Subject: Remote control snake for next year's range

Hello,

We import toys for a large discount chain, which reopens our price every autumn. For next year it wants a remote control toy snake with a hand-held remote, 200,000 sets a year. We can pay 4.20 US dollars a set ex works, unpacked, and expect to be asked for less in year two.

It has to move like a snake. The body should swing in waves at least 30 mm wide overall, and a red tongue should flick as it runs without being able to poke anyone. Start, stop, left and right are enough; it need not reverse. It runs on hard indoor floors at 0.3 to 0.8 m/s and turns round in a passage 350 mm wide.

With everything that sticks out, the snake may be 450 mm long, 45 mm wide and 40 mm high, and the remote 70 mm long and 50 mm thick. The set weighs no more than 100 g with its cells.

One charge gives 0.3 hours of play. It recharges within an hour from our standard 5 V lead, which ends in a 2.0 x 0.6 mm round plug. The remote takes LR44 cells, which we already stock, and works from 5 m. Three children must be able to play in one room.

The users are six and over. EN 71 and EN IEC 62115 apply, so the remote's cells must be behind a cover that needs a tool, with a screw that stays on the cover. The snake will fall off tables 0.8 m high and be picked up by the tail.

We assume you work as toy makers do, with a tool room, painters, board assemblers, sewing and plush shops, moulders, wire and sheet metal firms, die casters, printers, and traders in motors, cells and screws.

Regards,
Purchasing

## Design

**What the brief comes down to**

I plan for a 68 g snake, of which the head is 22 g, and a 22 g remote. The load cases are towing the body, a stalled wheel, a fall, and the whole snake hanging from its tail (0.068 x 9.81 = 0.7 N). The price rules out anything repeated at every joint except plain mouldings.

**1. Two driven wheels tow a limp body**

A motor at each joint would give a true slither, but 21 joints would need 21 motors. I put one motor on each of two wheels in the head. The controller favours left and right in turn, the head yaws, and the body follows. Steering uses the same two motors.

**2. Rollers under the body, because the head is light**

The wheels grip with about 0.022 x 9.81 x 0.8 = 0.17 N. A 46 g body sliding on its belly at a friction of 0.3 drags with 0.14 N, which leaves almost nothing for turning. On 9.6 mm rollers with 1.5 mm pins the drag falls to about 0.45 x 0.3 x 1.5/9.6 = 0.02 N. The rollers also resist sliding sideways, so the body follows the head's path. Four pairs, in rings 5, 10 and 15 and in the tail, hold the belly about 2 mm off the floor. That suits hard floors, not rugs.

**3. Joints that snap, with stops in the rings**

A wave 36 mm wide and 210 mm long bends rings of 13.5 mm pitch by 13.5 x 18 x (2π/210)² = 0.22 rad, or 12.5°. The ring ends are cut back to meet at 15°. The head swings 20° on the neck: on a turn of 120 mm radius that joint needs atan(26/120) + asin(15.5/120) = 19.6°. On the 210 mm wave's 62 mm radius it would need 37°.

Separate hinge pins would add 20 pieces to each toy, four million a year. Instead rings 2 to 19 and the tail each have two 3 mm pegs that snap into 3.2 mm holes in the piece ahead. Ring 1 has holes at both ends, and the front ones take the neck's rear pegs. The pegs catch by up to 0.8 mm in the wide rings and 0.45 mm at the tail, where 0.3 mm remains with all the 0.15 mm play on one side. Ring walls are 1.2 to 1.5 mm, thickest where the rings are wide and easiest to pinch open. The neck's front pegs are shut in between skull and jaw.

**4. A worm drive that fits between the wheels**

The side plates of the gearbox are 21 mm apart over their outer faces. Two 12 mm motors end to end across the head need 24 mm, so they lie lengthwise, side by side. A worm on a 24-tooth wheel, then 12 teeth on 20, gives 40:1. At 19,000 rpm the wheel turns at 475 rpm, and a 22 mm tyre runs at 0.55 m/s. The worm stage alone would give 0.91 m/s, which is too fast.

- Torque: at 40% efficiency each wheel has 0.15 x 40 x 0.4 = 2.4 mN m rated. If one wheel does all it can before slipping, it needs 0.086 N x 11 mm = 0.95 mN m.
- Teeth: a stalled motor puts 0.65 x 40 x 0.4 = 10.4 mN m on the axle, or 2.6 N at the 4 mm pitch radius. Module 0.4 and 3 mm of width give 2.6/(3 x 0.4 x 0.25) = 9 MPa. The 1.6 mm tongue gear sees 16 MPa if it jams; acetal yields at about 60.
- Thrust: the worm pushes with 6.2 mN m / 4.8 mm = 1.3 N at stall. The shaft's end bears on a post of the frame, which keeps this off the motor.
- Bearings: the 1.5 mm steel half-axles run in 1.6 mm holes in the PA6 frame.

The price to pay is that the wheels cannot turn the worm. A child who pushes the snake along loads the gears: each newton at a tyre adds 9 MPa, so about 6.5 N brings them to yield. This stays open: it needs a slipping hub, which isn't in the model yet.

**5. A tongue without its own motor**

A third motor would cost money and room. A 28-tooth gear on the right-hand train carries a crank pin 2.5 mm off centre, which moves the tongue 5 mm, 475 x 20/28/60 = 5.7 times a second at full speed. The tongue is flexible polyurethane. At a wall the tyres slip at about 0.2 N. In the hand, a stalled motor pushes it with 0.65 x 24 x 0.4 x 28/12 / 2.5 = 5.8 N, unless it folds first; that force is still to be worked out. It stands still whenever the right motor does.

**6. Power and control**

A 3.7 V, 75 mAh lithium cell holds 0.28 Wh, and at 0.9 W that is 0.31 h. It lies in the jaw behind the gears, with a 1 mm bulkhead between. The charger on the control board gives 0.15 A. The head is then full, so the power switch and charging socket go in the neck. The switch connects the cell either to the board or to the socket, so the snake charges only when off.

Infrared costs less than a radio link. The receiver's lens stands out of the crown, where it sees all round, and sets the height of 35 mm. The remote has a three-position channel switch. Once switched on, the snake takes the channel of the first start signal it receives, and keeps it until it is switched off. A waiting snake obeys any remote's start button, so each child must switch on and start a snake before the next one is switched on. The controller cuts off a motor that has stalled for 1 s.

**7. Leads**

Four leads join the motors to the board. Two from the cell and three from the neck end in plugs. The neck's leads pass close to the pivot through a sleeve, with slack for the swing. The rings carry no wiring.

**8. An egg-shaped remote**

Three LR44 cells lie in one stack in the rear shell. The screw that closes the egg is hidden under them. The door's 2 mm screw is driven once through a 1.65 mm hole; under the head its shank is waisted to 1.4 mm, so the screw hangs loose in the door and cannot drop out.

**How the pieces are made**

- Shells, rings, buttons and door: ABS, injection moulded. Walls are drafted, and scales fade out on steep flanks so that they leave the mould. Each ring has two lengthwise cores. Rings 7, 8, 9, 11 and 12 are identical; the taper and other features give the other 14 their own shapes.
- Gearbox frame, worms and wheel hubs: moulded PA6. The gearbox cover is ABS.
- Gears and rollers: moulded acetal, with the gates of the idler and axle gears sunk below their thrust faces.
- Tyres: compression-moulded nitrile rubber.
- Pins and half-axles: stainless steel, knurled where pressed in.
- Contacts: stamped brass, nickel plated. The battery spring is coiled wire.
- Boards: FR4, etched and reflowed.
- Bought: motors, cells, switches, socket, lamps, receiver, connectors, cable sleeve, foam tape and screws.

**Order of assembly**

1. Press worms on motors and tyres on hubs, then hubs on half-axles.
2. Fit the gears and their pins in the frame. Push in the wheel axles, lay in motors and tongue, and close the cover.
3. Screw on the control board; this screw also clamps the motors. Solder the motors' leads to the board.
4. Tape the cell into the jaw and set the gearbox over it.
5. Fit the wired switch and socket in the neck and close it with four screws.
6. Set the neck's peg in the jaw, plug in neck and cell, lower the skull and drive four screws.
7. Snap on the rings in order, sliding in the rollers on the way, then the glued tail.
8. Build the remote, and test steering, channels, tongue and charging.

For service, four screws open the head. Four more open the neck, once it is out of the head and the first ring. The tail does not open.

**Check against the brief**

| Target | Verdict |
|---|---|
| Snake 450 x 45 x 40 mm | Met: 405 with tongue out, about 40, 35 |
| Remote 70 x 50 mm | Met: about 61 with the emitter, 43 |
| Set 100 g | Estimated at 90 g; to be weighed |
| Waves 30 mm wide | Not shown: the ring joints allow 36 mm, though the tail's joint meets its stop; the head's joint does not allow it at 210 mm length. The wave must be longer than 2π√(15 x 120) = 267 mm, or the head swing further; to be tested |
| 0.3 to 0.8 m/s | 0.55 m/s at the tyre, less when slithering; to be tested |
| Start, stop, left, right | Three buttons; start also stops the drives. To be tested |
| Turn in 350 mm | Joints allow about 280 mm; to be tested |
| Flicking tongue that cannot poke | To be tested at a wall and in the hand; if it pokes, the blade must be thinner |
| 0.3 h of play | Not shown: 0.31 h by calculation leaves nothing for ageing. To be tested; if short, a larger cell must be fitted in |
| Recharge within 1 h | 75/150 = 0.5 h plus the final taper; to be tested |
| Our lead, LR44 cells | Met: 2.0 x 0.6 mm socket, three LR44. Buyer to confirm that the plug's tip is plus |
| 5 m, three players | To be tested; the snake has no channel switch, and learns its channel from the first start signal. Will starting one by one do for the buyer? |
| Cover with captive screw | Needs a tool: met. To be tested that the screw lifts the door as it comes out, and does not unscrew from it |
| EN 71, EN IEC 62115, falls, lifting by the tail | To be tested |
| 4.20 dollars | Not costed, nor is year two's cut; quotes are needed before release. Served by two motors, infrared, snapped joints and the shared ring |

Weak spots: charging at twice the cell's capacity needs its supplier's consent, as a lithium cell charged faster than it is built for can swell and catch fire. At 0.075 A the charge would take the whole hour before its final taper, so I keep 0.15 A and specify a cell rated for it. No cell whose data sheet allows less may be fitted in its place. The 15 ring shapes cost tooling. A hard pinch, which I estimate at 30 to 60 N, frees a ring, and the three roller rings let go first. That force must be measured; deeper pegs would raise it.

design.py (build123d, millimetres) builds the pieces and their assembly, and ends with product, the parts list, where each made piece names the folder of its shop programs. Its other words: bodies: what moves as one, the first standing still; joins: how the copies of a body hold; joints: a tree, each at 0 in the pose drawn; stops: copies that meet at the end of a range; loops: pins that close a linkage; couples: gears, screws, belts and cables; rolls: how it runs on the floor; cables: drawn only; order: each copy with the way it comes from, and how far; show: about six seconds of the product at work; along: threaded on before the wire is fixed; beside: lies by the product; yearly: how many are made in a year; spec: the ratings, loads, sizes and flows of such a product; turn: leaves its place by turning; drives: what moves each axis. Part 1 of 3:

FILE: design.py
"""Infrared toy snake: a driven head, a neck, nineteen rings and a tail, with its egg-shaped remote."""

import functools
import math
from bisect import bisect

from build123d import *


# Mouldings and fastenings
WALL = 1.2  # head shells
RING_WALL, BELLY_MORE = 1.2, 0.3  # neck and tail, while the segments' walls are in HINGES; the belly is thicker, as it takes most of a hinge's load
DRAFT = 0.7
PLAY = 0.25  # between mouldings that move on each other
SLIP = 0.2  # round a peg or in a pocket that only locates
PIN_GRIP, SHAFT_GRIP = 0.06, 0.03  # interference on a knurled pin, and on a motor's knurled shaft
SCREW_D, SCREW_HEAD_D, SCREW_HEAD_H = 1.7, 3.2, 1.4
SPIGOT = 0.8  # a boss or an ear reaches this far into the boss under it
LONG_SCREW, EGG_SCREW, SHORT_SCREW, TIP_ROOM = 10, 8, 6, 0.7  # lengths, and the room beyond a tip
PILOT_D, CLEAR_D, WELL_D = 1.35, 1.9, 3.8
BOSS_D, WELL_BOSS_D, WELL_FLOOR = 3.8, 5.9, 1.4
PIN_D, PIN_HOLE_D = 1.5, 1.6  # steel pins and their running holes
PIN_CHAMFER = 0.15
TIGHT_D = PIN_D - PIN_GRIP

# Head: x from the snout, half width and height of the seam, half width and height of the brow, height of the crown,
# slopes of flank and crown where they meet in the brow, height of the chin
HEAD = [(0, 1.8, 21.3, 1.2, 23.0, 23.3, 50, 35, 20.1),
        (0.8, 4.4, 21.1, 2.6, 26.0, 26.7, 52, 30, 18.9),
        (2.3, 6.9, 20.7, 3.6, 29.1, 29.7, 60, 22, 17.5),
        (4, 9.0, 20.1, 4.4, 31.4, 31.9, 68, 12, 16.3),
        (7, 11.8, 19.0, 6.8, 31.9, 32.6, 70, 12, 14.5),
        (13, 15.5, 16.5, 10.4, 31.5, 33.0, 72, 14, 11.0),
        (18, 17.9, 14.3, 13.0, 30.5, 33.1, 72, 22, 8.4),
        (24, 19.5, 12.1, 13.7, 28.4, 33.0, 60, 37, 5.8),
        (31, 20.0, 11.0, 13.3, 27.3, 32.5, 45, 44, 4.4),
        (38, 19.2, 10.8, 12.6, 26.1, 30.6, 43, 43, 4.4),
        (44, 17.2, 11.0, 11.0, 24.3, 28.2, 42, 42, 4.4),
        (49, 14.4, 11.3, 9.0, 22.2, 25.6, 44, 44, 4.4),
        (53, 12.4, 11.5, 7.6, 21.1, 24.3, 46, 46, 4.4),
        (60, 11.9, 11.6, 7.2, 20.8, 24.0, 46, 46, 4.4)]
THROAT = (HEAD[-1][8], HEAD[-1][5])  # chin and crown where the neck goes in
SNOUT_RUN = [(0, 0), (3.6, 0.8), (7, 2.3), (10, 4), (13.6, 7), (20.5, 13), (26, 18), (68, 60)]  # length along the skin, x
EYE, EYE_BALL_R, EYE_PROUD = (18.3, 26.4), 4.5, 0.7  # x and z
SOCKET_DEEP, EYEBROW_HIGH, BROW_LIP, BROW_END = 0.6, 0.3, 0.3, 48  # the brows do not overhang
SCALLOPS_FROM, SCALLOP_L, SNOUT_RIDGE_X = 25, 6, 3.1  # the brow runs on behind the eye in scallops, and across the snout
PITS, PIT_DEEP = [(6.2, 27.6), (9.2, 22.2)], 0.65  # nostril and heat pit, x and z
CHEEK, CHEEK_SCALE, CHEEK_HIGH = ((29, 20.5), 12, 7.5), 1.5, 2.4  # middle, half length and half height of the patch of large scales; their size and relief against the others
GROOVE_W, GROOVE_DEEP = 0.45, 0.2
LIP_PLATES = [[(1.5, 25.3), (3.7, 25), (7.8, 24.5), (11.4, 25.1)], [(1.2, 23.4), (1.9, 21.9), (3.1, 21.6), (3.6, 22.6), (3.7, 25)],
              [(3.6, 22.6), (5.1, 22.9), (7.8, 22.3)], [(3.1, 21.6), (5.2, 21), (7.5, 20.2), (7.8, 22.3), (7.8, 24.5)],
              [(5.2, 21), (5.1, 24.8)], [(6.4, 20.6), (6.5, 24.7)], [(7.8, 24.5), (9.5, 27), (11.4, 27.4)]]  # grooves between the plates of the upper lip, x and z
PANEL_X, PANEL_Y = (41.2, 51.8), 8.4  # the seam round the rear of the jaw's smooth panel
MOUTH_W, MOUTH_H = 5.6, 2.2
DOME_X, DOME_D, DOME_TOP, DOME_PLAY = 31.5, 5, 35, 0.3  # the black dome on the crown is the receiver's own lens
SEAM_TABS, SEAM_TAB, TAB_PLAY = (12.5, 31, 49.8), (1, 1.4, 1.4), 0.1  # x; thick, wide, high: on the jaw, they centre the skull
FRONT_SCREWS = [(8.3, -6.7), (8.3, 6.7)]
REAR_SCREWS = [(45, -11.5), (45, 11.5)]
SLOT_L, SLOT_Y, SLOT_TOP = 24, (9.3, 16), 14
LAMP_AT, LAMP_SEAT = (13.3, -5.5), 16
LED_D, LED_FLANGE_D, LED_LONG, LED_PITCH, LED_LEG = 3, 3.8, 5.2, 2.54, 0.5  # T-1 lamp

# Body: x along the straight snake, half width, heights of belly, widest line and back
BODY = [(50, 11.7, 4.6, 11, 23.8), (70, 11.7, 4.3, 11, 23.7), (89, 12, 3.7, 11, 23.5), (112, 12.8, 2.8, 9.4, 23.3),
        (140, 13.6, 2.2, 8.6, 23.2), (156, 13.8, 2.2, 8.4, 23.2), (245, 13.8, 2.2, 8.4, 23.2), (277, 12.7, 2.2, 8, 21.5),
        (307, 11.1, 2.3, 7.8, 19.9), (334, 9.4, 2.6, 7.6, 18.4), (352, 7.8, 3, 7.6, 16.2), (365, 6.2, 4.2, 8.4, 14.8),
        (379, 5, 7.4, 11.2, 16.2), (388, 4, 11, 14.3, 18.4), (391, 3, 13.1, 15.5, 18.6), (392.5, 1.2, 15.1, 16.1, 17.4)]
NECK_PIVOT, NECK_L, FIRST_L, PITCH, SEGMENTS = 54.5, 31, 7, 13.5, 19
STATIONS = [NECK_PIVOT, NECK_PIVOT + NECK_L, *(NECK_PIVOT + NECK_L + FIRST_L + k * PITCH for k in range(SEGMENTS))]
BENDS = [7, 12, 12, 5, 11, 10, 11, 10, -11, -11, -6, -13, -12, -14, -12, -9, -7, -11, -9, 3, 12]
SWING, HEAD_SWING = 15, 20  # each way from straight: a ring, and the head on the neck
WAVE, WAVE_L = 18, 210  # as it slithers: how far the body swings aside, and the length of one wave
EDGE, GAP = 3, 0.2  # from a pivot to the end of its ring; between two rings on the centre line
PEG_D, PEG_HOLE_D, PEG_SUNK = 3, 3.2, 0.2  # the neck's front pegs are shut in by the head, and end just under its skin
LUG_PLAY, THROAT_PLAY = 0.15, 0.2  # over and under a collar: in a ring, and in the head
# Hinge by hinge from the neck back: the wall of the ring that holds the pegs, and how far both snap into it.
# Wide rings are thick, so that a pinch does not open them; slim rings are stiff, and spread less
HINGES = [(1.2, 0.7), (1.3, 0.6), (1.4, 0.7), (1.5, 0.75), (1.5, 0.75), *[(1.5, 0.8)] * 9, (1.4, 0.8), (1.4, 0.8), (1.3, 0.65), (1.2, 0.6), (1.2, 0.5), (1.2, 0.45)]
LUG_R, LUG_ROOT, LUG_T, COLLAR_TO = 2.8, 4, (2.3, 1.5), 6  # the lower lug is the thicker
COLLAR_EDGE = [(2.6, 6), (-1.4, 13)]  # in plan: it reaches forward at the flanks to close the gap of a bend
COLLAR_WALL, COLLAR_SWAY = 1.2, 1.5  # a collar is this much narrower at each flank, so that its shoulders swing clear of the arch round it
SCALE_L, SCALE_HIGH, SCALE_ROWS, RIB_HIGH = PITCH / 4, 0.16, 8, 0.24
FINE = 4  # points of the skin on one scale
MID_BODY, SMOOTH_BELLY, ROLLER_SEGMENTS = (7, 8, 9, 11, 12), 2, (5, 10, 15)
RATTLE_FROM, RATTLE_PITCH, RATTLE_HIGH = 29, 4.5, 0.3
TAIL_ROOM_TO, TAIL_POSTS, TAIL_POST_D = 51, (24, 37), 1.8
ROLLER_D, ROLLER_W, ROLLER_PIN_L, TAIL_ROLLER_X = 9.6, 1.4, 11.4, 13
ROLLER_X = PITCH - LUG_R - PIN_D / 2 - 0.3  # the next ring's lower lug shuts the pin in
HOOK_Y, HOOK_T, HOOK_HIGH, HOOK_OVER = 3.1, 1.3, 2.2, 1.2  # two hooks bear on a roller pin
PIN_NOTCH = (2.3, 0.5)  # beside each roller, at its pin
ARCH_TO, ARCH_T = 9.2, 1.1  # an inner arch stiffens the rings whose belly is slotted
TROUGH_W, TROUGH_WALL = 7.2, 1  # in the tail the pin lies in a trough, under a rib
PIN_TOP = (ROLLER_D + PIN_HOLE_D) / 2
PIN_WAY_FLOOR, PIN_WAY_H = (ROLLER_D - PIN_HOLE_D) / 2, PIN_D + SLIP  # the slot in which a ring's roller pin turns

# Neck, x from its front pivot
NECK_SCREWS = [(x, y) for x in (7.7, NECK_L - 7.7) for y in (-7.8, 7.8)]
SWITCH_AT, SOCKET_AT, NECK_SEAT = (NECK_L / 2, 7.2), (NECK_L / 2, -7.6), 7.2
SWITCH_L, SWITCH_W, SWITCH_H, SWITCH_PINS = 8.5, 3.7, 3.5, (-2.5, 0, 2.5)
LEVER_X, LEVER_Y, LEVER_OUT, LEVER_STEP = 2, 1.5, 3, 2
SWITCH_WINDOW = (6, 2.8)
SOCKET_L, SOCKET_W, SOCKET_H, SOCKET_TAGS = 6, 4, 5.5, (-1.5, 1.5)
PLUG_D, PLUG_HOLE_D = 2, 3.2  # DC plug 2.0 x 0.6
SLEEVE_D, SLEEVE_BORE, SLEEVE_X, SLEEVE_Z, FORK_RIB = 2.6, 1.9, (3.5, 9.5), 14.5, (7.4, 8.4, 2.6)  # round the leads, and the rib that holds it
SWITCH_PIN_L, TAG_L = 3.2, 2  # pins of the slide switches, and solder tags of the socket

# Drive
WHEEL_X, WHEEL_D, WHEEL_W, TRACK = 28.5, 22, 4, 26.8
TREADS, TREAD_W, TREAD_DEEP = 24, 0.7, 0.3
RIM_D, BEAD_W, BEAD_H, HUB_D, TYRE_BORE = 18, 1.2, 0.4, 4, 17.6
MODULE, PRESSURE_ANGLE, BACKLASH, SHIFT = 0.4, 20, 0.1, 0.3
AXLE_TEETH, PINION_TEETH, WORM_WHEEL_TEETH, TONGUE_TEETH = 20, 12, 24, 28
TRAIN_ANGLE = 30  # the line of the three shafts rises toward the snout
WORM_PITCH_D, WORM_L, WORM_FROM, WORM_Y = 4.8, 6, 20.2, 6.2
WORM_HUB_D, WORM_HUB_L, WORM_CORE_D, WORM_CORE_L = 2.4, 1.1, 1.6, 2  # the hub's end carries the gate, and stands clear of the motor's nose
NOSE_BEARING_D, THRUST_POST, THRUST_PLAY = 1, (1, 1.8, 0.9), 0.05  # the shaft runs on through the worm into a bearing, and its round end bears on a post
MOTOR_D, MOTOR_L, MOTOR_X, MOTOR_SHAFT_D, MOTOR_SHAFT_L, MOTOR_NOSE_D = 6, 12, 28.4, 0.8, 10, 2.2  # coreless motor 6 x 12 with a long shaft
MOTOR_SEAT_D, CLAMP_SLIT = 5.96, 0.2  # the board screw draws the cover down on the cans
MOTOR_OHMS, MOTOR_RPM, MOTOR_RATED, MOTOR_STALL = 7.8, 19000, 0.00015, 0.00065  # the slow winding that a 75 mAh cell can feed; speed under load; N m
EFFICIENCY = 0.4  # of worm and spur stage together
GEAR_Y, AXLE_GEAR_W, WORM_WHEEL_W, TONGUE_GEAR_W, GEAR_HUB_D = 1.5, 3, 2, 1.6, 3.6
GATE_SUNK, GATE_WELL_D, AXLE_GATE_R = 0.5, 1.5, 2  # the pin gates of idler and axle gear lie in wells, so that no vestige stands on a thrust face
AXLE_FROM, AXLE_L, IDLER_PIN_L, TONGUE_PIN_Y, TONGUE_PIN_L = 0.2, 14, 21, 2, 8.5
THROW, CRANK_D, CRANK_L = 2.5, 1.6, 2.3  # the crank pin's tip carries the gate, and ends inside the yoke
BOX_Y, MIDDLE_WALL, MIDDLE_X, BOX_PLATE, CRADLE_WALL = (9.4, 10.5), 2.5, (21.3, 30.6), 1.2, 1.1
BOX_NOSE = [(2.8, 2.9), (5.2, 5.5), (7, 8.6), (12, 10.6)]  # plan of the plates' front
BOX_SIDE = [(14, 15.9), (17.4, 15.9), (21, 11.6), (26, 8.8), (31, 8.8), (35, 11), (42.7, 11)]  # lower edge of the walls
THRUST_RIB, END_PLAY = (30.2, 31.2, 10), 0.2  # x from, x to, lower end: it keeps the axle gear in its track
TONGUE_BLOCK = (14.3, 17.4, 5.7)  # x from, x to, inner face
TONGUE_BAY, WORM_BAY, LAMP_WINDOW_D, WIRE_GAP = (9.7, -1.55, 3.45), (19.9, 27.3), 4.3, (31.5, 4.2)
HOOD, REAR_EAR_Z, COVER_PEGS, COVER_PEG_D = 3.05, 11, [(12.4, 7.6), (15.9, -8.7)], 1.5
TONGUE_OUT, TONGUE_W, TONGUE_T, FORK_L, FORK_W, FORK_TIP, FORK_RISE = 12.5, 2.6, 1, 6.5, 5.6, 0.8, 1.8
YOKE_LEG = 1.3

AXLE = (WHEEL_X, WHEEL_D / 2)
TRAIN_WAY = (-math.cos(math.radians(TRAIN_ANGLE)), math.sin(math.radians(TRAIN_ANGLE)))
IDLER = tuple(a + w * MODULE * (AXLE_TEETH + PINION_TEETH) / 2 for a, w in zip(AXLE, TRAIN_WAY))
CRANK = tuple(a + w * MODULE * (TONGUE_TEETH + PINION_TEETH) / 2 for a, w in zip(IDLER, TRAIN_WAY))
DECK = IDLER[1] + (MODULE * WORM_WHEEL_TEETH + WORM_PITCH_D) / 2  # motor axes and the gearbox's joint face
LEAD = math.pi * MODULE
SHAFT_END = MOTOR_X - MOTOR_SHAFT_L
WORM_BORE = MOTOR_SHAFT_D - SHAFT_GRIP
RATIO = WORM_WHEEL_TEETH * AXLE_TEETH / PINION_TEETH
TONGUE_Z = DECK + 0.15

# Electrics in the head
BOARD, BOARD_T, BOARD_Z = [(11.4, 8.5), (12.4, 9.5), (34.7, 9.5), (40.2, 4)], 0.8, 26  # its right half
BOARD_SCREW_AT, BOARD_PEG_AT, BOARD_RESTS, BOARD_PEG_D = (26, 0), (13, 0.9), [(x, y) for x in (21, 31) for y in (-WORM_Y, WORM_Y)], 1.3
BOARD_BOSS_L = 4.4
BOARD_PADS = {"left +": (36.9, -1), "left -": (38.8, -1), "right +": (36.9, 1), "right -": (38.8, 1)}
WIRE_D, MOTOR_WIRE_D, WIRE_HOLE_D, LEG_HOLE_D, LEG_OUT = 0.6, 0.8, 0.7, 0.9, 0.8
LEAD_BEND, MOTOR_LEAD_DROP = 2.4, {"-": 3.9, "+": 5.3}  # the motors' leads run this far under the board
RECEIVER_L, RECEIVER_FLANGE_D, RECEIVER_PITCH, RECEIVER_LEG = 7, 5.8, 1.27, 0.4
PLUGS = {"cell": ((29.5, -6), 2), "neck": ((29.5, 6), 3)}  # place on the board and poles; JST ACH, pressed in from above
POLE_PITCH, HEADER, HEADER_WALL, HEADER_FLOOR, KEY_L = 1.2, (4.3, 1.8, 1.4), 0.4, 0.2, 1.2  # long, wider than its poles, high
PLUG_GRIP = 0.05  # a plug is this much wider than its seat
CELL, CELL_BOARD, CELL_X, CELL_PAD, TAPE = (17, 15, 6.5), (2, 13.5, 3.6), 34.4, 6, (11, 8, 0.6)  # pouch cell 651515 in front of its protection board
CELL_WALL, CELL_FOOT, CELL_FENCE, CELL_SWELL = 1, 5.3, 8.8, 0.7  # its pocket: wall, heights of root and fence, room above
FENCE_TO, CELL_STOP_Y, CELL_RIB = 41, (3.5, 7), (35.5, 40.5, 4.9, 6.1)  # side fences, rear stops, and the ribs over it
POUCH_L = CELL[0] - CELL_BOARD[0]
TAPE_X, CELL_TOP = CELL_X + POUCH_L / 2, CELL_PAD + TAPE[2] + CELL[2]
BOARD_FACE = BOARD_Z + BOARD_T

# Remote: x across, y from the blunt end to the tip, z toward the buttons
EGG_L, EGG_R, EGG_WIDEST, EGG_TAPER, EGG_WALL = 58.5, 21.5, 25.5, 0.04, 1.3
EGG_FLAT = 0.25  # a foot, so that it can be stood on end
EGG_AT, EGG_TURN = (198, 7), -35
LIP_T, LIP_H, LIP_PLAY = 1, 1.2, 0.15
ARROW_Y, ARROW_X, ARROW_W, ARROW_HEAD = 31.5, (3.8, 14.4), 6, (4.6, 7.8)
START_Y, START_SIZE, BUTTON_R = 43, (6.6, 10), 1.4
START_WAVE = [(0.2, 3.8), (-0.6, 1.6), (0.7, -1), (-0.2, -3.6)]  # a winding groove in the start button
BUTTON_PROUD, BUTTON_FLANGE, BUTTON_FLANGE_T, BUTTON_STEM_D, BUTTON_TRAVEL = 0.7, 0.9, 1, 3, 0.25  # flange and stem
BUTTON_PLAY = 0.3  # between flange and shell, so that no key is held down
KEYS = {"start": (0, START_Y), "left": (-8.5, ARROW_Y), "right": (8.5, ARROW_Y)}
TACT_W, TACT_BODY, TACT_H, TACT_D, TACT_SPAN, TACT_LEGS = 6, 3.5, 7, 3.5, 9, 4.5
INDICATOR_Y, INDICATOR_TIP, EMITTER_PROUD, EMITTER_LEGS_Y = 51.2, 13.8, 2.3, 53.5
REMOTE_BOARD_Z, REMOTE_BOARD_T = 1.6, 1.2
REMOTE_BOARD = [(5, 54.8), (9.5, 49), (9.5, 45.5), (14.5, 42), (17, 34), (18.5, 25.5), (15, 12.2), (11, 9)]  # its right half
EGG_POSTS, EGG_REST, EGG_POST_D, EGG_PEG_D = [(-12.6, 37.5), (12.6, 37.5)], (0, 47.5), 3, 1.5
SLIDER_AT, SLIDER_TURN = (-15, 19), 15  # square to the egg's wall
SLIDER, SLIDER_OUT, SLIDER_PINS, SLIDER_LEGS, FRAME_HOLE_D = (4.5, 10.6, 4.4), 4, (-3, -1, 1, 3), (-5.1, 5.1), 1.5  # slide switch SP3T
LR44_D, LR44_H, LR44_COUNT = 11.6, 5.4, 3  # IEC LR44
WELL_W, WELL_Y, WELL_Z, WELL_WALL = 12.2, (18.3, 39.7), -6.2, 2.3
DOOR_W, DOOR_Y, DOOR_EAR_Y, DOOR_EAR_W, DOOR_SEAT, DOOR_HINGE_Z = 14.6, (17.1, 40.9), 14, 6, -16, -19
DOOR_T, DOOR_TAB, DOOR_GRIPS, DOOR_PLAY = 1.4, (4, 1.3, 1), (28, 30.5, 33), 0.15
DOOR_SCREW_D, DOOR_SCREW_L, DOOR_SCREW_HEAD_D, DOOR_PILOT_D, DOOR_BOSS_D = 2, 8, 3.5, 1.6, 4.6
WAIST_D, WAIST_L, CAPTIVE_HOLE_D = 1.4, 2.5, 1.65  # the thread is driven through the door's hole once, and then cannot drop back
EGG_SCREW_Y, EGG_SCREW_SEAT = 28, 0.2  # under the cells, beyond the free spring's end
CONTACT, CONTACT_TAB, CONTACT_TAB_X, CONTACT_R = (13.4, 9, 0.3), (1.6, 3.6), 4.6, 0.3
TAB_BEND_R = 0.3
DIMPLE_D, DIMPLE_H = 2.4, 0.5
SPRING_D, SPRING_WIRE, SPRING_FREE = 5.5, 0.4, 6.5
CELLS_Z = WELL_Z - LR44_D / 2
CELLS_TO = WELL_Y[1] - CONTACT[2] - DIMPLE_H
CELLS_FROM = CELLS_TO - LR44_COUNT * LR44_H
SPRING_L = CELLS_FROM - WELL_Y[0] - CONTACT[2]
REMOTE_PADS = {"+": (-10, 26), "-": (10, 26)}
REMOTE_FACE = REMOTE_BOARD_Z + REMOTE_BOARD_T
INDICATOR_Z, EMITTER_Y = INDICATOR_TIP - LED_LONG, EGG_L + EMITTER_PROUD - LED_LONG

LOW = (Align.CENTER, Align.CENTER, Align.MIN)
HIGH = (Align.CENTER, Align.CENTER, Align.MAX)
SLOPE = math.tan(math.radians(DRAFT))
FAR = 30  # beyond any one piece


# Sculpted skins

def between(rows, x):
    """The row at x, on smooth curves that pass through the given rows and never overshoot them."""
    k = min(max(bisect([r[0] for r in rows], x) - 1, 0), len(rows) - 2)
    rate = lambda i: [(b - a) / (rows[i + 1][0] - rows[i][0]) for a, b in zip(rows[i], rows[i + 1])]
    slope = lambda i: [2 * p * q / (p + q) if p * q > 0 else 0 for p, q in zip(rate(max(i - 1, 0)), rate(min(i, len(rows) - 2)))]
    h = rows[k + 1][0] - rows[k][0]
    t = (x - rows[k][0]) / h
    return [(1 + 2 * t) * (1 - t) ** 2 * a + t * (1 - t) ** 2 * h * p + t * t * (3 - 2 * t) * b + t * t * (t - 1) * h * q
            for a, b, p, q in zip(rows[k], rows[k + 1], slope(k), slope(k + 1))]


def steps(a, b, count):
    return [a + (b - a) * k / count for k in range(count + 1)]


def fade(value, none, full):
    return min(max((value - none) / (full - none), 0), 1)


def bow(start, end, leave, arrive, reach, count):
    """Evenly spaced points of a curve that leaves start and arrives at end at these angles."""
    out = lambda p, angle, far: (p[0] + far * math.cos(math.radians(angle)), p[1] + far * math.sin(math.radians(angle)))
    poles = [start, out(start, leave, reach[0]), out(end, arrive, -reach[1]), end]
    at = lambda t: [sum(math.comb(3, i) * t ** i * (1 - t) ** (3 - i) * p[c] for i, p in enumerate(poles)) for c in (0, 1)]
    run = [(0, 0)]
    for t in steps(0, 1, 16)[1:]:
        run.append((run[-1][0] + math.dist(at(run[-1][1]), at(t)), t))
    return [at(between(run, s)[1]) for s in steps(0, run[-1][0], count)]


def across(x, half):
    """A half section from the right rim to the centre line, completed to the left rim."""
    return [Vector(x, y, z) for y, z in half] + [Vector(x, -y, z) for y, z in half[-2::-1]]


def raised(grid, side, height):
    """The grid moved outward by height(row, column from the centre line, point, normal); its end rows stay plane."""
    out = []
    for i, row in enumerate(grid):
        ahead, behind, moved = grid[max(i - 1, 0)], grid[min(i + 1, len(grid) - 1)], []
        for j, p in enumerate(row):
            normal = (row[min(j + 1, len(row) - 1)] - row[max(j - 1, 0)]).cross(behind[j] - ahead[j]).normalized() * side
            moved.append(p + normal * height(i, abs(j - len(row) // 2), p, normal))
        out.append(moved if 0 < i < len(grid) - 1 else [Vector(moved[len(row) // 2].X, p.Y, p.Z) for p in moved])
    return out


def past_seam(grid, side, past):
    return [[row[0] - (0, 0, side * past), *row, row[-1] - (0, 0, side * past)] for row in grid]


def lofted(*grids):
    """A solid through the rows of an upper and a lower grid, or of one grid and its flat seam.
    Grids of 6 k + 2 rows loft as cubic splines; some other counts ripple."""
    wires = []
    for rows in zip(*grids):
        edges = [Edge.make_spline(row, parameters=list(range(len(row)))) for row in rows]
        wires.append(Wire(edges if len(edges) > 1 else [edges[0], Edge.make_line(rows[0][-1], rows[0][0])]))
    return Solid.make_loft(wires)


def scales(i, j, normal):
    """Diamond scales, which die out where the wall gets too steep to leave the mould."""
    wave = abs(math.cos(2 * math.pi * i / FINE) - math.cos(2 * math.pi * j / FINE)) / 2
    return SCALE_HIGH * (wave - 0.5) * fade(abs(normal.Z), 0.1, 0.35)


def pillars(points, d, tip, root):
    """Drafted round posts or holes along z, d across at the tip and wider at the root."""
    with BuildPart() as posts:
        with Locations(*[Location((*p, root), (180 * (tip < root), 0, 0)) for p in points]):
            Cone(d / 2 + SLOPE * abs(root - tip), d / 2, abs(root - tip), align=LOW)
    return posts.part


def block(x0, x1, y0, y1, tip, root, corner=0):
    """A drafted rib or pocket along z, of these sizes at the tip and wider at the root."""
    with BuildPart() as rib:
        for z, more in ((tip, 0), (root, SLOPE * abs(root - tip))):
            with BuildSketch(Plane.XY.offset(z)), Locations(((x0 + x1) / 2, (y0 + y1) / 2)):
                size = abs(x1 - x0) + 2 * more, abs(y1 - y0) + 2 * more
                RectangleRounded(*size, corner + more) if corner else Rectangle(*size)
        loft(ruled=True)
    return rib.part


def pocket(at, length, width, tip, root, corner=0):
    return block(at[0] - length / 2, at[0] + length / 2, at[1] - width / 2, at[1] + width / 2, tip, root, corner)


def grooves(paths, plane=Plane.XY):
    """Narrow round-ended strips along these paths."""
    with BuildSketch() as strips:
        for path in paths:
            for a, b in zip(path, path[1:]):
                SlotCenterPoint(((a[0] + b[0]) / 2, (a[1] + b[1]) / 2), b, GROOVE_W)
    return plane * strips.sketch


def swing(station):
    return HEAD_SWING if station == NECK_PIVOT else SWING


def sweep_back(station):
    """How far the ends of two rings are cut back, so that they meet at full swing."""
    return math.tan((math.radians(swing(station)) - GAP / between(BODY, station)[1]) / 2)


def vee(x, sweep):
    """Half of an end in plan, from the centre line outward."""
    return [(x, 0), (x + sweep * FAR * 0.7, FAR * 0.7)]


def between_ends(front, rear, widest):
    """What lies between two ends, each given by its half in plan and drafted away from the widest line."""
    with BuildPart() as ends:
        for rise in (-FAR, 0, FAR):
            half = [(x + SLOPE * abs(rise), y) for x, y in front] + [(x - SLOPE * abs(rise), y) for x, y in rear[::-1]]
            with BuildSketch(Plane.XY.offset(widest + rise)):
                Polygon(*[(x, -y) for x, y in half if y], *half[::-1], align=None)
        loft(ruled=True)
    return ends.part


# Neck, segments and tail: each is built from its front pivot, with the floor at z = 0

def body_row(x, row, side, count):
    half, belly, widest, back = row
    if side > 0:
        return across(x, bow((half, widest), (0, back), 94, 180, (0.42 * (back - widest), 0.48 * half), count))
    return across(x, bow((half, widest), (0, belly), -94, 180, (0.8 * (widest - belly), 0.7 * half), count))


def sides(side):
    return (side,) if side else (1, -1)


def body_skin(origin, xs, side=0, ribbed=True, rattle=math.inf):
    """The outside through the places xs: scales on the back, ribs on the belly, rings on the rattle."""
    rings = lambda p: RATTLE_HIGH * (abs(math.sin(math.pi * (p.X - rattle) / RATTLE_PITCH)) - 0.6) * fade(p.X, xs[-1] - 2, xs[-1] - 5)
    relief = {1: lambda i, j, p, n: scales(i, j, n),
              -1: lambda i, j, p, n: RIB_HIGH * (abs(math.sin(math.pi * i / FINE)) - 0.6) * fade(-n.Z, 0.15, 0.6) * ribbed}
    grids = []
    for s in sides(side):
        count = SCALE_ROWS * FINE if s > 0 else 10
        grid = [body_row(x, between(BODY, origin + x)[1:], s, count) for x in xs]
        grids.append(raised(grid, s, lambda i, j, p, n: 0 if j == count or i in (0, len(xs) - 1) else rings(p) if p.X > rattle else relief[s](i, j, p, n)))
    return lofted(*grids)


def along(start, end):
    count = 6 * math.ceil(((end - start) * FINE / SCALE_L - 1) / 6) + 1
    return steps(start, start + count * SCALE_L / FINE, count)


def hinge_sizes(station):
    """Wall and grip at this pivot."""
    return HINGES[STATIONS.index(station) - 1] if station != NECK_PIVOT else (RING_WALL, 0)


def tightest(start, end, inset, sway=0):
    """The section that lies inside the body by inset all the way from start to end."""
    half, belly, widest, back = zip(*(between(BODY, x)[1:] for x in (start, end)))
    return min(half) - inset - sway, max(belly) + inset + BELLY_MORE, sum(widest) / 2, min(back) - inset


def shrunk(row, by):
    return row[0] - by, row[1] + by, row[2], row[3] - by


def tube(rows, side=0):
    return lofted(*[[body_row(x, row, s, 10) for x, row in rows] for s in sides(side)])


def bore(row, inner, outer):
    """A lengthwise core of this section at its inner end, drafted toward its outer end."""
    return tube(sorted([(inner, row), (outer, shrunk(row, -SLOPE * abs(outer - inner)))]))


def collar_row(station):
    half, belly, _, back = tightest(station - EDGE, station + EDGE, hinge_sizes(station)[0] + LUG_PLAY + SLOPE * 2 * EDGE, COLLAR_SWAY)
    if station == NECK_PIVOT:
        belly, back = THROAT[0] + WALL + THROAT_PLAY, THROAT[1] - WALL - THROAT_PLAY
    return half, belly, between(BODY, station + EDGE)[3], back


def collar_inside(station):
    half, belly, widest, back = collar_row(station)
    return half - COLLAR_WALL, belly + LUG_T[0], widest, back - LUG_T[1]


def peg_profile(station):
    """Both pegs from the side. Those that snap have ramps in front, which spread the next ring."""
    wall, grip = hinge_sizes(station)
    rim = station - EDGE if station == STATIONS[1] else station + EDGE
    _, floor, _, roof = tightest(rim, rim, wall)
    low, high = floor - grip, roof + grip
    if station == NECK_PIVOT:
        low, high = THROAT[0] + PEG_SUNK, THROAT[1] - PEG_SUNK
    return [(-PEG_D, low + 2 * grip), (0, low), (PEG_D, low), (PEG_D, high), (0, high), (-PEG_D, high - 2 * grip)]


def collar(station, side=0):
    """The collar that tucks into the next ring, its lugs and their pegs, still solid."""
    row = collar_row(station)
    with BuildPart() as plan:
        add(between_ends(COLLAR_EDGE, [(FAR, COLLAR_EDGE[-1][1])], row[2] + 0.1 * (not side)))
        with BuildSketch():
            Circle(LUG_R)
            Polygon((0, -LUG_R), (EDGE, -LUG_ROOT), (EDGE, LUG_ROOT), (0, LUG_R), align=None)
        extrude(amount=FAR)
    with BuildPart() as pegs:
        with BuildSketch(Plane.XZ):
            Polygon(*peg_profile(station), align=None)
        extrude(amount=PEG_D, both=True)
        with Locations((0, 0, row[2] + side)):
            Cylinder(PEG_D / 2, FAR if side else 2 * FAR, align={0: Align.CENTER, 1: LOW, -1: HIGH}[side], mode=Mode.INTERSECT)
    with BuildPart() as part:
        add(tube([(-LUG_R - 0.5, row), (COLLAR_TO - 0.3, row)], side))
        add(plan.part, mode=Mode.INTERSECT)
        add(pegs.part)
    return part.part


def collar_bore(station):
    return bore(shrunk(collar_inside(station), SLOPE * (COLLAR_TO - EDGE)), COLLAR_TO, -2 * EDGE)


def pivot_holes(*xs):
    with BuildPart() as holes:
        with Locations(*[(x, 0) for x in xs]):
            Cylinder(PEG_HOLE_D / 2, FAR, align=LOW)
    return holes.part


def roller_slots(x, end):
    """Through the belly, from ahead of the rollers at x back to end."""
    with BuildPart() as slots:
        for y in (-(ROLLER_PIN_L - ROLLER_W) / 2, (ROLLER_PIN_L - ROLLER_W) / 2):
            add(block(x - ROLLER_D / 2 - PLAY, end, y - ROLLER_W / 2 - PLAY, y + ROLLER_W / 2 + PLAY, ROLLER_D - 2.3, 0, 0.7))
    return slots.part


def pin_notches():
    front, inner = ROLLER_X - PIN_HOLE_D / 2, ROLLER_PIN_L / 2 - ROLLER_W - PLAY - PIN_NOTCH[1]
    with BuildPart() as notches:
        for s in (1, -1):
            add(block(front, front + PIN_NOTCH[0], s * inner, s * (inner + ROLLER_W), ROLLER_D / 2, 0, PIN_NOTCH[1]))
    return notches.part


def roller_hooks():
    """Two ribs on the belly, which reach over the roller pin."""
    with BuildPart() as hooks:
        with BuildSketch(Plane.YZ.offset(COLLAR_TO - 1)), Locations((-HOOK_Y, 0), (HOOK_Y, 0)):
            RectangleRounded(HOOK_T + 0.1, 2 * (PIN_TOP + HOOK_HIGH), 0.4)
        extrude(amount=ROLLER_X + HOOK_OVER - COLLAR_TO + 1, taper=DRAFT)
    return hooks.part


def pin_way():
    """From behind, under the hooks and along the belly's floor, from one roller slot to the other."""
    front, roof = ROLLER_X - (PIN_D + SLIP) / 2, PIN_WAY_FLOOR + PIN_WAY_H
    more = SLOPE * (FAR - front)
    with BuildPart() as slot:
        with BuildSketch(Plane.XZ):
            Polygon((front, PIN_WAY_FLOOR), (FAR, PIN_WAY_FLOOR - more), (FAR, roof + more), (front, roof), align=None)
        extrude(amount=(ROLLER_PIN_L - ROLLER_W) / 2, both=True)
    return slot.part


@functools.cache
def segment_outside(k):
    """Segment k before its bores: ring and collar, less pivot holes and roller slots."""
    station, length = STATIONS[k], STATIONS[k + 1] - STATIONS[k]
    front, rear = (-EDGE if k == 1 else EDGE + GAP), length + EDGE
    with BuildPart() as ring:
        add(body_skin(station, along(front - 0.3, rear + 0.3), ribbed=k != SMOOTH_BELLY))
        add(between_ends(vee(front, sweep_back(station)), vee(rear, -sweep_back(station + length)), segment_parting(k)), mode=Mode.INTERSECT)
        if k > 1:
            add(collar(station))
        add(pivot_holes(0, length) if k == 1 else pivot_holes(length), mode=Mode.SUBTRACT)
        if k in ROLLER_SEGMENTS:
            add(roller_slots(ROLLER_X, length + 2 * EDGE), mode=Mode.SUBTRACT)
            add(pin_notches(), mode=Mode.SUBTRACT)
    return ring.part


def segment_parting(k):
    return between(BODY, STATIONS[k] + (FIRST_L / 2 if k == 1 else EDGE + PITCH / 2))[3] + 0.1


def segment_bores(k):
    """The front and the rear bore of segment k."""
    station, length = STATIONS[k], STATIONS[k + 1] - STATIONS[k]
    wall = hinge_sizes(STATIONS[k + 1])[0]
    if k == 1:
        ends = (-EDGE, hinge_sizes(station)[0]), (length + EDGE, wall)
        rows = [shrunk(tightest(station + length / 2, station + end, inset), SLOPE * length / 2) for end, inset in ends]
        return bore(rows[0], length / 2, -FAR / 2), bore(rows[1], length / 2, FAR)
    end = length + EDGE
    first = shrunk(tightest(station + COLLAR_TO, station + end, wall), SLOPE * (end - COLLAR_TO))
    last = tightest(station + end, station + end, wall)
    last = (last[0], last[1], first[2], last[3])
    at = lambda x: [a + (b - a) * (x - COLLAR_TO) / (end - COLLAR_TO) for a, b in zip(first, last)]
    with BuildPart() as rear:
        if k in ROLLER_SEGMENTS:
            add(tube([(ARCH_TO, at(ARCH_TO)), (FAR, at(FAR))]))
            add(bore((first[0] - ARCH_T, first[1] + SLIP, first[2], first[3] - ARCH_T), COLLAR_TO, ARCH_TO + 1))
            add(roller_hooks(), mode=Mode.SUBTRACT)
            add(pin_way())
        else:
            add(tube([(COLLAR_TO, first), (FAR, at(FAR))]))
    return collar_bore(station), rear.part


def make_segment(k):
    with BuildPart() as segment:
        add(segment_outside(k))
        for core in segment_bores(k):
            add(core, mode=Mode.SUBTRACT)
    return segment.part


def make_roller():
    with BuildPart() as roller:
        Cylinder(ROLLER_D / 2, ROLLER_W)
        fillet(roller.edges().filter_by(GeomType.CIRCLE), 0.45)
        Hole(TIGHT_D / 2)
    return roller.part


def half_ends(front, rear, widest, side):
    """What lies between the ends of a half shell, which lean away from its seam."""
    return between_ends(front, rear, widest - side)


@functools.cache
def neck_room(side, inset=RING_WALL):
    """The room in one half of the neck, between its two collars."""
    row = tightest(NECK_PIVOT + COLLAR_TO, NECK_PIVOT + NECK_L - COLLAR_TO, inset)
    grid = [body_row(x, row, side, 10) for x in (COLLAR_TO, NECK_L - COLLAR_TO)]
    with BuildPart() as room:
        add(lofted(past_seam(grid, side, 1.5)))
        add(between_ends([(COLLAR_TO + 0.1, FAR)], [(NECK_L - COLLAR_TO - 0.1, FAR)], row[2] - 2 * side), mode=Mode.INTERSECT)
    return room.part


NECK_SEAM = between(BODY, NECK_PIVOT)[3]
NECK_JOINT = NECK_SEAM - SPIGOT
NECK_REAR = Location((NECK_L, 0, 0), (0, 0, 180))


def collar_room(station, side, grow=0.0):
    row = shrunk(collar_inside(station), -grow)
    return lofted(past_seam([body_row(x, row, side, 10) for x in (-EDGE - 1, COLLAR_TO + 1)], side, 1.2))


def neck_half(side):
    rear = STATIONS[1]
    with BuildPart() as half:
        add(body_skin(NECK_PIVOT, along(EDGE - 0.3, NECK_L - EDGE + 0.3), side))
        add(half_ends(vee(EDGE + GAP, sweep_back(NECK_PIVOT)), vee(NECK_L - EDGE - GAP, -sweep_back(rear)), NECK_SEAM, side), mode=Mode.INTERSECT)
        add(collar(NECK_PIVOT, side))
        add(collar(rear, side).moved(NECK_REAR))
        add(neck_room(side), mode=Mode.SUBTRACT)
        add(collar_room(NECK_PIVOT, side), mode=Mode.SUBTRACT)
        add(collar_room(rear, side).moved(NECK_REAR), mode=Mode.SUBTRACT)
    return half.part


def make_neck_top():
    with BuildPart() as inside:
        add(pillars(NECK_SCREWS, BOSS_D, NECK_JOINT, FAR))
        for (x, y), top in ((SWITCH_AT, NECK_SEAT + SWITCH_H), (SOCKET_AT, NECK_SEAT + SOCKET_H)):  # ribs that hold switch and socket down
            out = math.copysign(1, y)
            add(block(x - 0.5, x + 0.5, y + out * 0.7, y + out * 2, top, NECK_SEAM + 3))
            add(block(x - 0.5, x + 0.5, y + out * 0.7, y + out * 6, NECK_SEAM + 2.2, FAR))
        add(neck_fill(1), mode=Mode.INTERSECT)
    with BuildPart() as top:
        add(neck_half(1))
        add(inside.part)
        add(pillars(NECK_SCREWS, PILOT_D - 0.05, NECK_JOINT - WELL_FLOOR + SHORT_SCREW + 2 * TIP_ROOM, NECK_JOINT - 1), mode=Mode.SUBTRACT)
    return top.part


def neck_fill(side):
    """Out to the middle of the neck's wall: bosses and ribs end there."""
    row = tightest(NECK_PIVOT + EDGE, NECK_PIVOT + NECK_L - EDGE, RING_WALL / 2)
    return lofted(past_seam([body_row(x, row, side, 10) for x in (EDGE + 2.1, NECK_L - EDGE - 2.1)], side, 1.5))


def neck_pockets(grow=0.0):  # switch and socket stand in these
    with BuildPart() as pockets:
        for at, length, width in ((SWITCH_AT, SWITCH_L, SWITCH_W), (SOCKET_AT, SOCKET_L, SOCKET_W)):
            add(pocket(at, length + SLIP + 2 * grow, width + SLIP + 2 * grow, NECK_SEAT - grow, NECK_SEAM + 1))
    return pockets.part


def neck_openings(grow=0.0):
    with BuildPart() as openings:
        add(pocket(SWITCH_AT, *(size + 2 * grow for size in SWITCH_WINDOW), NECK_SEAT + 0.5, 0, 0.3))
        add(pillars([SOCKET_AT], PLUG_HOLE_D + 2 * grow, NECK_SEAT + 0.5, 0))
    return openings.part


def make_neck_belly():
    with BuildPart() as inside:
        add(pillars(NECK_SCREWS, BOSS_D + SLIP + 2 * RING_WALL, NECK_SEAM, 0))
        add(pocket(SWITCH_AT, 2 * NECK_SCREWS[0][0] - 4, SWITCH_W + SLIP + 2 * RING_WALL, NECK_SEAT + 1.8, 0))
        add(pocket(SOCKET_AT, 2 * NECK_SCREWS[0][0] - 4, SOCKET_W + SLIP + 2 * RING_WALL, NECK_SEAT + 1.8, 0))
        add(neck_fill(-1), mode=Mode.INTERSECT)
    with BuildPart() as fork:
        add(block(*FORK_RIB[:2], -FORK_RIB[2], FORK_RIB[2], SLEEVE_Z + SLEEVE_D / 2, between(BODY, NECK_PIVOT)[2] + RING_WALL / 2))
        with BuildSketch(Plane.YZ), Locations((0, SLEEVE_Z + SLEEVE_D / 2)):
            SlotCenterToCenter(SLEEVE_D, SLEEVE_D + 0.04, rotation=90)
        extrude(amount=NECK_L, mode=Mode.SUBTRACT)
    with BuildPart() as belly:
        add(neck_half(-1))
        add(inside.part)
        add(fork.part)
        add(neck_pockets(), mode=Mode.SUBTRACT)
        add(neck_openings(), mode=Mode.SUBTRACT)
        add(pillars(NECK_SCREWS, BOSS_D + SLIP, NECK_JOINT, NECK_SEAM + 1), mode=Mode.SUBTRACT)
        add(screw_wells(NECK_SCREWS, NECK_JOINT), mode=Mode.SUBTRACT)
    return belly.part


def screw_wells(points, top):
    """Sunk from the outside to a floor below top, with the screw's clearance hole."""
    with BuildPart() as wells:
        add(pillars(points, WELL_D - 0.1, top - WELL_FLOOR, 0))
        with Locations(*[(*p, top) for p in points]):
            Cylinder(CLEAR_D / 2, 4)
    return wells.part


TAIL = STATIONS[-1]
TAIL_L = BODY[-1][0] - TAIL


def tail_seam(x):
    return between(BODY, TAIL + x)[3]


def tail_room(side, inset):
    """Hollow from behind the collar nearly to the tip."""
    xs = steps(COLLAR_TO - (inset < RING_WALL), TAIL_ROOM_TO + RING_WALL - inset, 19)
    grid = raised([body_row(x, between(BODY, TAIL + x)[1:], side, 8) for x in xs], side, lambda *_: -inset)
    lean = lambda row, way: [Vector(row[0].X + way * 2 * SLOPE * abs(p.Z - row[0].Z), p.Y, p.Z) for p in row]
    grid = past_seam(grid, side, 1.2)
    return lofted([lean(grid[0], 1), *grid[1:-1], lean(grid[-1], -1)])


def tail_half(side):
    seam = tail_seam(EDGE)
    with BuildPart() as half:
        add(body_skin(TAIL, steps(EDGE - 0.3, TAIL_L, len(along(EDGE, TAIL_L)) - 1), side, rattle=RATTLE_FROM))
        add(half_ends(vee(EDGE + GAP, sweep_back(TAIL)), [(2 * TAIL_L, FAR * 0.7)], seam, side), mode=Mode.INTERSECT)
        add(collar(TAIL, side))
        add(tail_room(side, RING_WALL), mode=Mode.SUBTRACT)
        add(collar_room(TAIL, side), mode=Mode.SUBTRACT)
    return half.part


def make_tail_top():
    with BuildPart() as rib:
        add(pocket((TAIL_ROLLER_X, 0), TROUGH_WALL, TROUGH_W - 1, PIN_TOP, FAR))
        add(tail_room(1, RING_WALL / 2), mode=Mode.INTERSECT)
        add(pocket((TAIL_ROLLER_X, 0), TROUGH_WALL, TROUGH_W - 1, PIN_TOP, tail_seam(TAIL_ROLLER_X) + 2))
    with BuildPart() as top:
        add(tail_half(1))
        for x in TAIL_POSTS:  # pins that locate the halves
            with Locations((x, 0, tail_seam(x) - 1.6)):
                Cylinder(TAIL_POST_D / 2, 2, align=LOW)
            add(pillars([(x, 0)], TAIL_POST_D, tail_seam(x) + 0.4, between(BODY, TAIL + x)[4] - 0.6))
        add(rib.part)
    return top.part


def tail_slots():
    return roller_slots(TAIL_ROLLER_X, TAIL_ROLLER_X + ROLLER_D / 2 + PLAY)


def tail_trough(grow=0.0):
    return pocket((TAIL_ROLLER_X, 0), PIN_D + SLIP + 2 * grow, ROLLER_PIN_L - 2 * ROLLER_W, PIN_TOP - PIN_D - SLIP - grow, ROLLER_D)


def make_tail_belly():
    with BuildPart() as inside:
        add(pocket((TAIL_ROLLER_X, 0), PIN_D + SLIP + 2 * TROUGH_WALL, TROUGH_W, PIN_TOP + 0.6, 0))
        for x in TAIL_POSTS:
            add(pillars([(x, 0)], TAIL_POST_D + 2, tail_seam(x), 0))
        add(tail_room(-1, RING_WALL / 2), mode=Mode.INTERSECT)
    with BuildPart() as belly:
        add(tail_half(-1))
        add(inside.part)
        with Locations(*[(x, 0, tail_seam(x)) for x in TAIL_POSTS]):
            Cylinder((TAIL_POST_D + SLIP) / 2, 4.2, mode=Mode.SUBTRACT)
        add(tail_slots(), mode=Mode.SUBTRACT)
        add(tail_trough(), mode=Mode.SUBTRACT)
    return belly.part


# Head: built in place, the snout at x = 0

def head_row(x, side, count):
    """Skull: count points on the flank, fewer on the crown. Jaw: count points from seam to chin."""
    _, half, seam, brow_y, brow_z, crown, flank_slope, crown_slope, chin = between(HEAD, x)
    if side < 0:
        full = 0.72 + 0.2 * fade(x, 14, 30) - 0.12 * fade(x, 44, 54)
        return across(x, bow((half, seam), (0, chin), -96, 180, (full * (seam - chin), (0.55 + 0.15 * fade(x, 14, 30)) * half), count))
    rise, top = math.dist((half, seam), (brow_y, brow_z)), math.dist((brow_y, brow_z), (0, crown))
    flank = bow((half, seam), (brow_y, brow_z), 94, 180 - flank_slope, (0.36 * rise, 0.3 * rise), count)
    return across(x, flank[:-1] + bow((brow_y, brow_z), (0, crown), 180 - crown_slope, 180, (0.33 * top, 0.36 * top), count * 2 // 3))


def spot(p, at, wide, high):
    return math.exp(-((p.X - at[0]) / wide) ** 2 - ((p.Z - at[1]) / high) ** 2)


def eye_socket(p):
    """The hollow round each eye and the eyebrow over it."""
    return EYEBROW_HIGH * spot(p, (EYE[0] + 0.5, EYE[1] + 4), 4.5, 1.8) - SOCKET_DEEP * spot(p, (EYE[0] - 1, EYE[1] - 0.8), 4, 3.4)


@functools.cache
def head_skin(side):
    """The outside of skull or jaw, with brow ridge, pits and scales."""
    flank, rows = 24, 85
    grid = [head_row(between(SNOUT_RUN, s)[1], side, flank) for s in steps(0, SNOUT_RUN[-1][0], rows)]
    brow, rim = flank * 2 // 3, len(grid[0]) // 2

    def skull(i, j, p, n):
        scallop = 1 - 0.7 * fade(p.X, SCALLOPS_FROM - 2, SCALLOPS_FROM) * math.sin(math.pi * (p.X - SCALLOPS_FROM) / SCALLOP_L) ** 2
        ridge = {0: 1, 1: 0.55, 2: 0.1, 3: -0.3, 4: -0.3}.get(j - brow, 0) * scallop * fade(p.X, BROW_END, BROW_END - 4) * fade(p.X, 2, 3)
        ridge += (j < brow) * math.exp(-(2 * (p.X - SNOUT_RIDGE_X)) ** 2)
        pits = PIT_DEEP * sum(spot(p, at, 0.8, 1) for at in PITS)
        plain = max(spot(p, EYE, 3.5, 3.5), fade(p.X, 6, 2), (j > brow) * fade(p.X, EYE[0] - 2, EYE[0] - 6))
        cheek = (j > brow + 1) * fade(spot(p, *CHEEK), 0.25, 0.45)
        pattern = 1.4 * scales(i, j, n) * (1 - cheek) + CHEEK_HIGH * scales(i / CHEEK_SCALE, j / CHEEK_SCALE, n) * cheek
        return eye_socket(p) + BROW_LIP * ridge - pits + pattern * (1 - plain)

    def jaw(i, j, p, n):
        return scales(i, j, n) * fade(p.X, 2, 5) * max(fade(abs(p.Y), SLOT_Y[0] - 1, SLOT_Y[0] + 1), fade(p.X, 13, 10))

    relief = skull if side > 0 else jaw
    return lofted(raised(grid, side, lambda i, j, p, n: 0 if j == rim or i in (0, rows) else relief(i, j, p, n)))


@functools.cache
def head_room(side, inset=WALL):
    """The inside, rounded off under the brow, and thickened behind the pits."""
    flank = 9
    grid = [head_row(between(SNOUT_RUN, s)[1], side, flank) for s in steps(2.5, SNOUT_RUN[-1][0] + 4, 31)]
    grid = raised(grid, side, lambda i, j, p, n: (eye_socket(p) - inset / 3 * sum(spot(p, at, 2, 2.2) for at in PITS)) * (side > 0) - inset)
    return lofted(past_seam([[p for j, p in enumerate(row) if side < 0 or flank not in (j, len(row) - 1 - j)] for row in grid], side, 1.6))


def head_half(side):
    with BuildPart() as half:
        add(head_skin(side))
        add(half_ends([(-FAR, FAR * 0.7)], vee(NECK_PIVOT + EDGE, -sweep_back(NECK_PIVOT)), NECK_SEAM, side), mode=Mode.INTERSECT)
        add(head_room(side), mode=Mode.SUBTRACT)
        add(pivot_holes(NECK_PIVOT), mode=Mode.SUBTRACT)
    return half.part


def mouth():
    """The arch over the tongue; its floor is the jaw's lip."""
    with BuildPart() as arch:
        with BuildSketch(Plane.YZ.offset(-1)), Locations((0, TONGUE_Z + MOUTH_H)):
            RectangleRounded(MOUTH_W, 3 * MOUTH_H, MOUTH_H, align=(Align.CENTER, Align.MAX))
        extrude(amount=5)
    return arch.part


def eye_centre():
    """Of the right eyeball: under the skin, so that a shallow cap stands out of the socket."""
    nearest = lambda x: min(head_row(x, 1, 120)[:120], key=lambda p: abs(p.Z - EYE[1]))
    row, p = head_row(EYE[0], 1, 120), nearest(EYE[0])
    k = row.index(p)
    normal = (row[k + 1] - row[k - 1]).cross(nearest(EYE[0] + 1) - nearest(EYE[0] - 1)).normalized()
    return p + normal * (eye_socket(p) + EYE_PROUD - EYE_BALL_R)


FRONT_EAR = (DECK - BOX_PLATE, DECK + BOX_PLATE)  # frame and cover lie between the front bosses
REAR_EAR = (REAR_EAR_Z, REAR_EAR_Z + 2 * BOX_PLATE)
EAR_SEATS = [(FRONT_SCREWS, FRONT_EAR[0] - SPIGOT), (REAR_SCREWS, REAR_EAR[0] - SPIGOT)]  # the frame's four spigots stand in the jaw's bosses

def head_pilots(grow=0.0):
    with BuildPart() as pilots:
        for points, (bottom, top) in ((FRONT_SCREWS, FRONT_EAR), (REAR_SCREWS, REAR_EAR)):
            add(pillars(points, PILOT_D - 0.1 + 2 * grow, bottom - SPIGOT - WELL_FLOOR + LONG_SCREW + TIP_ROOM + grow, top - 1))
    return pilots.part


def make_head_top():
    eye = eye_centre()
    with BuildPart() as eyes:
        with Locations(*[Location((eye.X, s * eye.Y, eye.Z), (0, 0, -90 * s)) for s in (1, -1)]):
            Sphere(EYE_BALL_R)
        add(head_room(1, WALL / 2), mode=Mode.SUBTRACT)
    with BuildPart() as inside:
        add(pillars(FRONT_SCREWS, BOSS_D, FRONT_EAR[1], DOME_TOP))
        add(pillars(REAR_SCREWS, BOSS_D, REAR_EAR[1], DOME_TOP))
        add(head_room(1, WALL / 2), mode=Mode.INTERSECT)
    with BuildPart() as plates:
        extrude(grooves(LIP_PLATES, Plane.XZ), FAR, both=True)
        add(head_room(1, GROOVE_DEEP), mode=Mode.SUBTRACT)
    with BuildPart() as skull:
        add(head_half(1))
        add(plates.part, mode=Mode.SUBTRACT)
        add(eyes.part)
        add(inside.part)
        add(mouth(), mode=Mode.SUBTRACT)
        with Locations((DOME_X, 0, DOME_TOP)):
            Cylinder((DOME_D + DOME_PLAY) / 2, RECEIVER_L, align=HIGH, mode=Mode.SUBTRACT)
        add(head_pilots(), mode=Mode.SUBTRACT)
    return skull.part


def wheel_slots():
    with BuildPart() as slots:
        for s in (1, -1):
            add(pocket((WHEEL_X, s * sum(SLOT_Y) / 2), SLOT_L, SLOT_Y[1] - SLOT_Y[0], SLOT_TOP, 0, 0.6))
    return slots.part


def seam_tabs():
    """Ribs on the jaw's wall that rise inside the skull's; their outer edges slope, as a lead-in."""
    thick, wide, high = SEAM_TAB
    edge = WALL + TAB_PLAY
    with BuildPart() as tab:
        add(block(0, edge + wide, -thick / 2, thick / 2, high, -4 * high))
        with BuildSketch(Plane.XZ):
            Polygon((-1, -0.4), (edge, -0.4), (edge + 0.05, high / 2), (edge + 0.4, high + 0.1), (-1, high + 0.1), align=None)
        extrude(amount=thick, both=True, mode=Mode.SUBTRACT)
    with BuildPart() as tabs:
        for x in SEAM_TABS:
            _, half, seam = between(HEAD, x)[:3]
            flare = math.degrees(math.atan(between(HEAD, x + 0.5)[1] - between(HEAD, x - 0.5)[1]))
            with Locations(*[Location((x, s * half, seam), (0, 0, s * (flare - 90))) for s in (1, -1)]):
                add(tab.part)
    return tabs.part


def cell_pocket():
    """A bulkhead between cell and gears, a fence at each side, and two stops behind the pouch."""
    front, side, rear = CELL_X - SLIP, CELL[1] / 2 + SLIP, CELL_X + POUCH_L + SLIP
    with BuildPart() as walls:
        add(block(front - CELL_WALL, front, -side - CELL_WALL - 0.1, side + CELL_WALL + 0.1, CELL_TOP + CELL_SWELL, CELL_FOOT))
        for s in (1, -1):
            add(block(front - CELL_WALL / 2, FENCE_TO, s * side, s * (side + CELL_WALL), CELL_FENCE, CELL_FOOT))
            add(block(rear, rear + CELL_WALL, s * CELL_STOP_Y[0], s * CELL_STOP_Y[1], CELL_FENCE, CELL_FOOT))
    return walls.part


def make_head_belly():
    with BuildPart() as reach:
        add(head_room(-1, WALL / 2))
        with Locations((FRONT_SCREWS[0][0], 0, FRONT_EAR[0])):
            Box(10, 19.6, 5.2)
    with BuildPart() as inside:
        add(pillars(FRONT_SCREWS, WELL_BOSS_D, FRONT_EAR[0], 0))
        add(pillars(REAR_SCREWS, WELL_BOSS_D, REAR_EAR[0], 0))
        add(pillars([LAMP_AT], LED_D + 2, LAMP_SEAT, 0))
        add(pocket((TAPE_X, 0), TAPE[0] + 1, TAPE[1] + 1, CELL_PAD, 0))
        add(seam_tabs())
        add(reach.part, mode=Mode.INTERSECT)
    with BuildPart() as seam:
        front, rear = PANEL_X
        extrude(grooves([[(front, -PANEL_Y), (rear, -PANEL_Y), (rear, PANEL_Y), (front, PANEL_Y)]]), CELL_FENCE)
        add(head_room(-1, GROOVE_DEEP), mode=Mode.SUBTRACT)
    with BuildPart() as jaw:
        add(head_half(-1))
        add(seam.part, mode=Mode.SUBTRACT)
        add(inside.part)
        add(cell_pocket())
        add(wheel_slots(), mode=Mode.SUBTRACT)
        for points, seat in EAR_SEATS:
            add(pillars(points, BOSS_D + SLIP, seat, seat + 2 * SPIGOT), mode=Mode.SUBTRACT)
            add(screw_wells(points, seat), mode=Mode.SUBTRACT)
        with Locations((*LAMP_AT, LAMP_SEAT + 1)):
            Cylinder(LED_D / 2 + 0.1, LAMP_SEAT, align=HIGH, mode=Mode.SUBTRACT)
    return jaw.part


# Drive: a worm, an idler and an axle gear for each wheel, and the tongue's crank on the right train

def gear_outline(teeth, shift=0.0, phase=0.0):
    """Involute teeth; the first points along x, turned by phase pitches."""
    pitch, angle = MODULE * teeth / 2, math.radians(PRESSURE_ANGLE)
    base, tip, root = pitch * math.cos(angle), pitch + MODULE * (0.95 + shift), pitch - MODULE * (1.25 - shift)
    involute = lambda r: math.tan(a := math.acos(min(base / r, 1))) - a
    half = lambda r: (LEAD / 2 + 2 * shift * MODULE * math.tan(angle) - BACKLASH / 2) / (2 * pitch) + involute(pitch) - involute(r)
    at = lambda r, a: (r * math.cos(a), r * math.sin(a))
    with BuildSketch() as outline:
        with BuildLine():
            for k in range(teeth):
                middle, radii = 2 * math.pi * (k + phase) / teeth, (root, (root + tip) / 2, tip)
                ThreePointArc(*[at(r, middle - half(r)) for r in radii])
                Line(at(tip, middle - half(tip)), at(tip, middle + half(tip)))
                ThreePointArc(*[at(r, middle + half(r)) for r in radii[::-1]])
                Line(at(root, middle + half(root)), at(root, middle + 2 * math.pi / teeth - half(root)))
        make_face()
    return outline.sketch


PINION_W = WORM_Y - WORM_WHEEL_W / 2 - GEAR_Y
IDLER_L = BOX_Y[0] - END_PLAY - GEAR_Y


def make_axle_gear():
    with BuildPart() as gear:
        extrude(gear_outline(AXLE_TEETH, -SHIFT), AXLE_GEAR_W)
        Hole(TIGHT_D / 2)
        chamfer([e for e in gear.edges().filter_by(GeomType.CIRCLE) if e.is_closed], 0.2)
        add(pillars([(AXLE_GATE_R, 0)], GATE_WELL_D, AXLE_GEAR_W - GATE_SUNK, AXLE_GEAR_W), mode=Mode.SUBTRACT)
    return gear.part
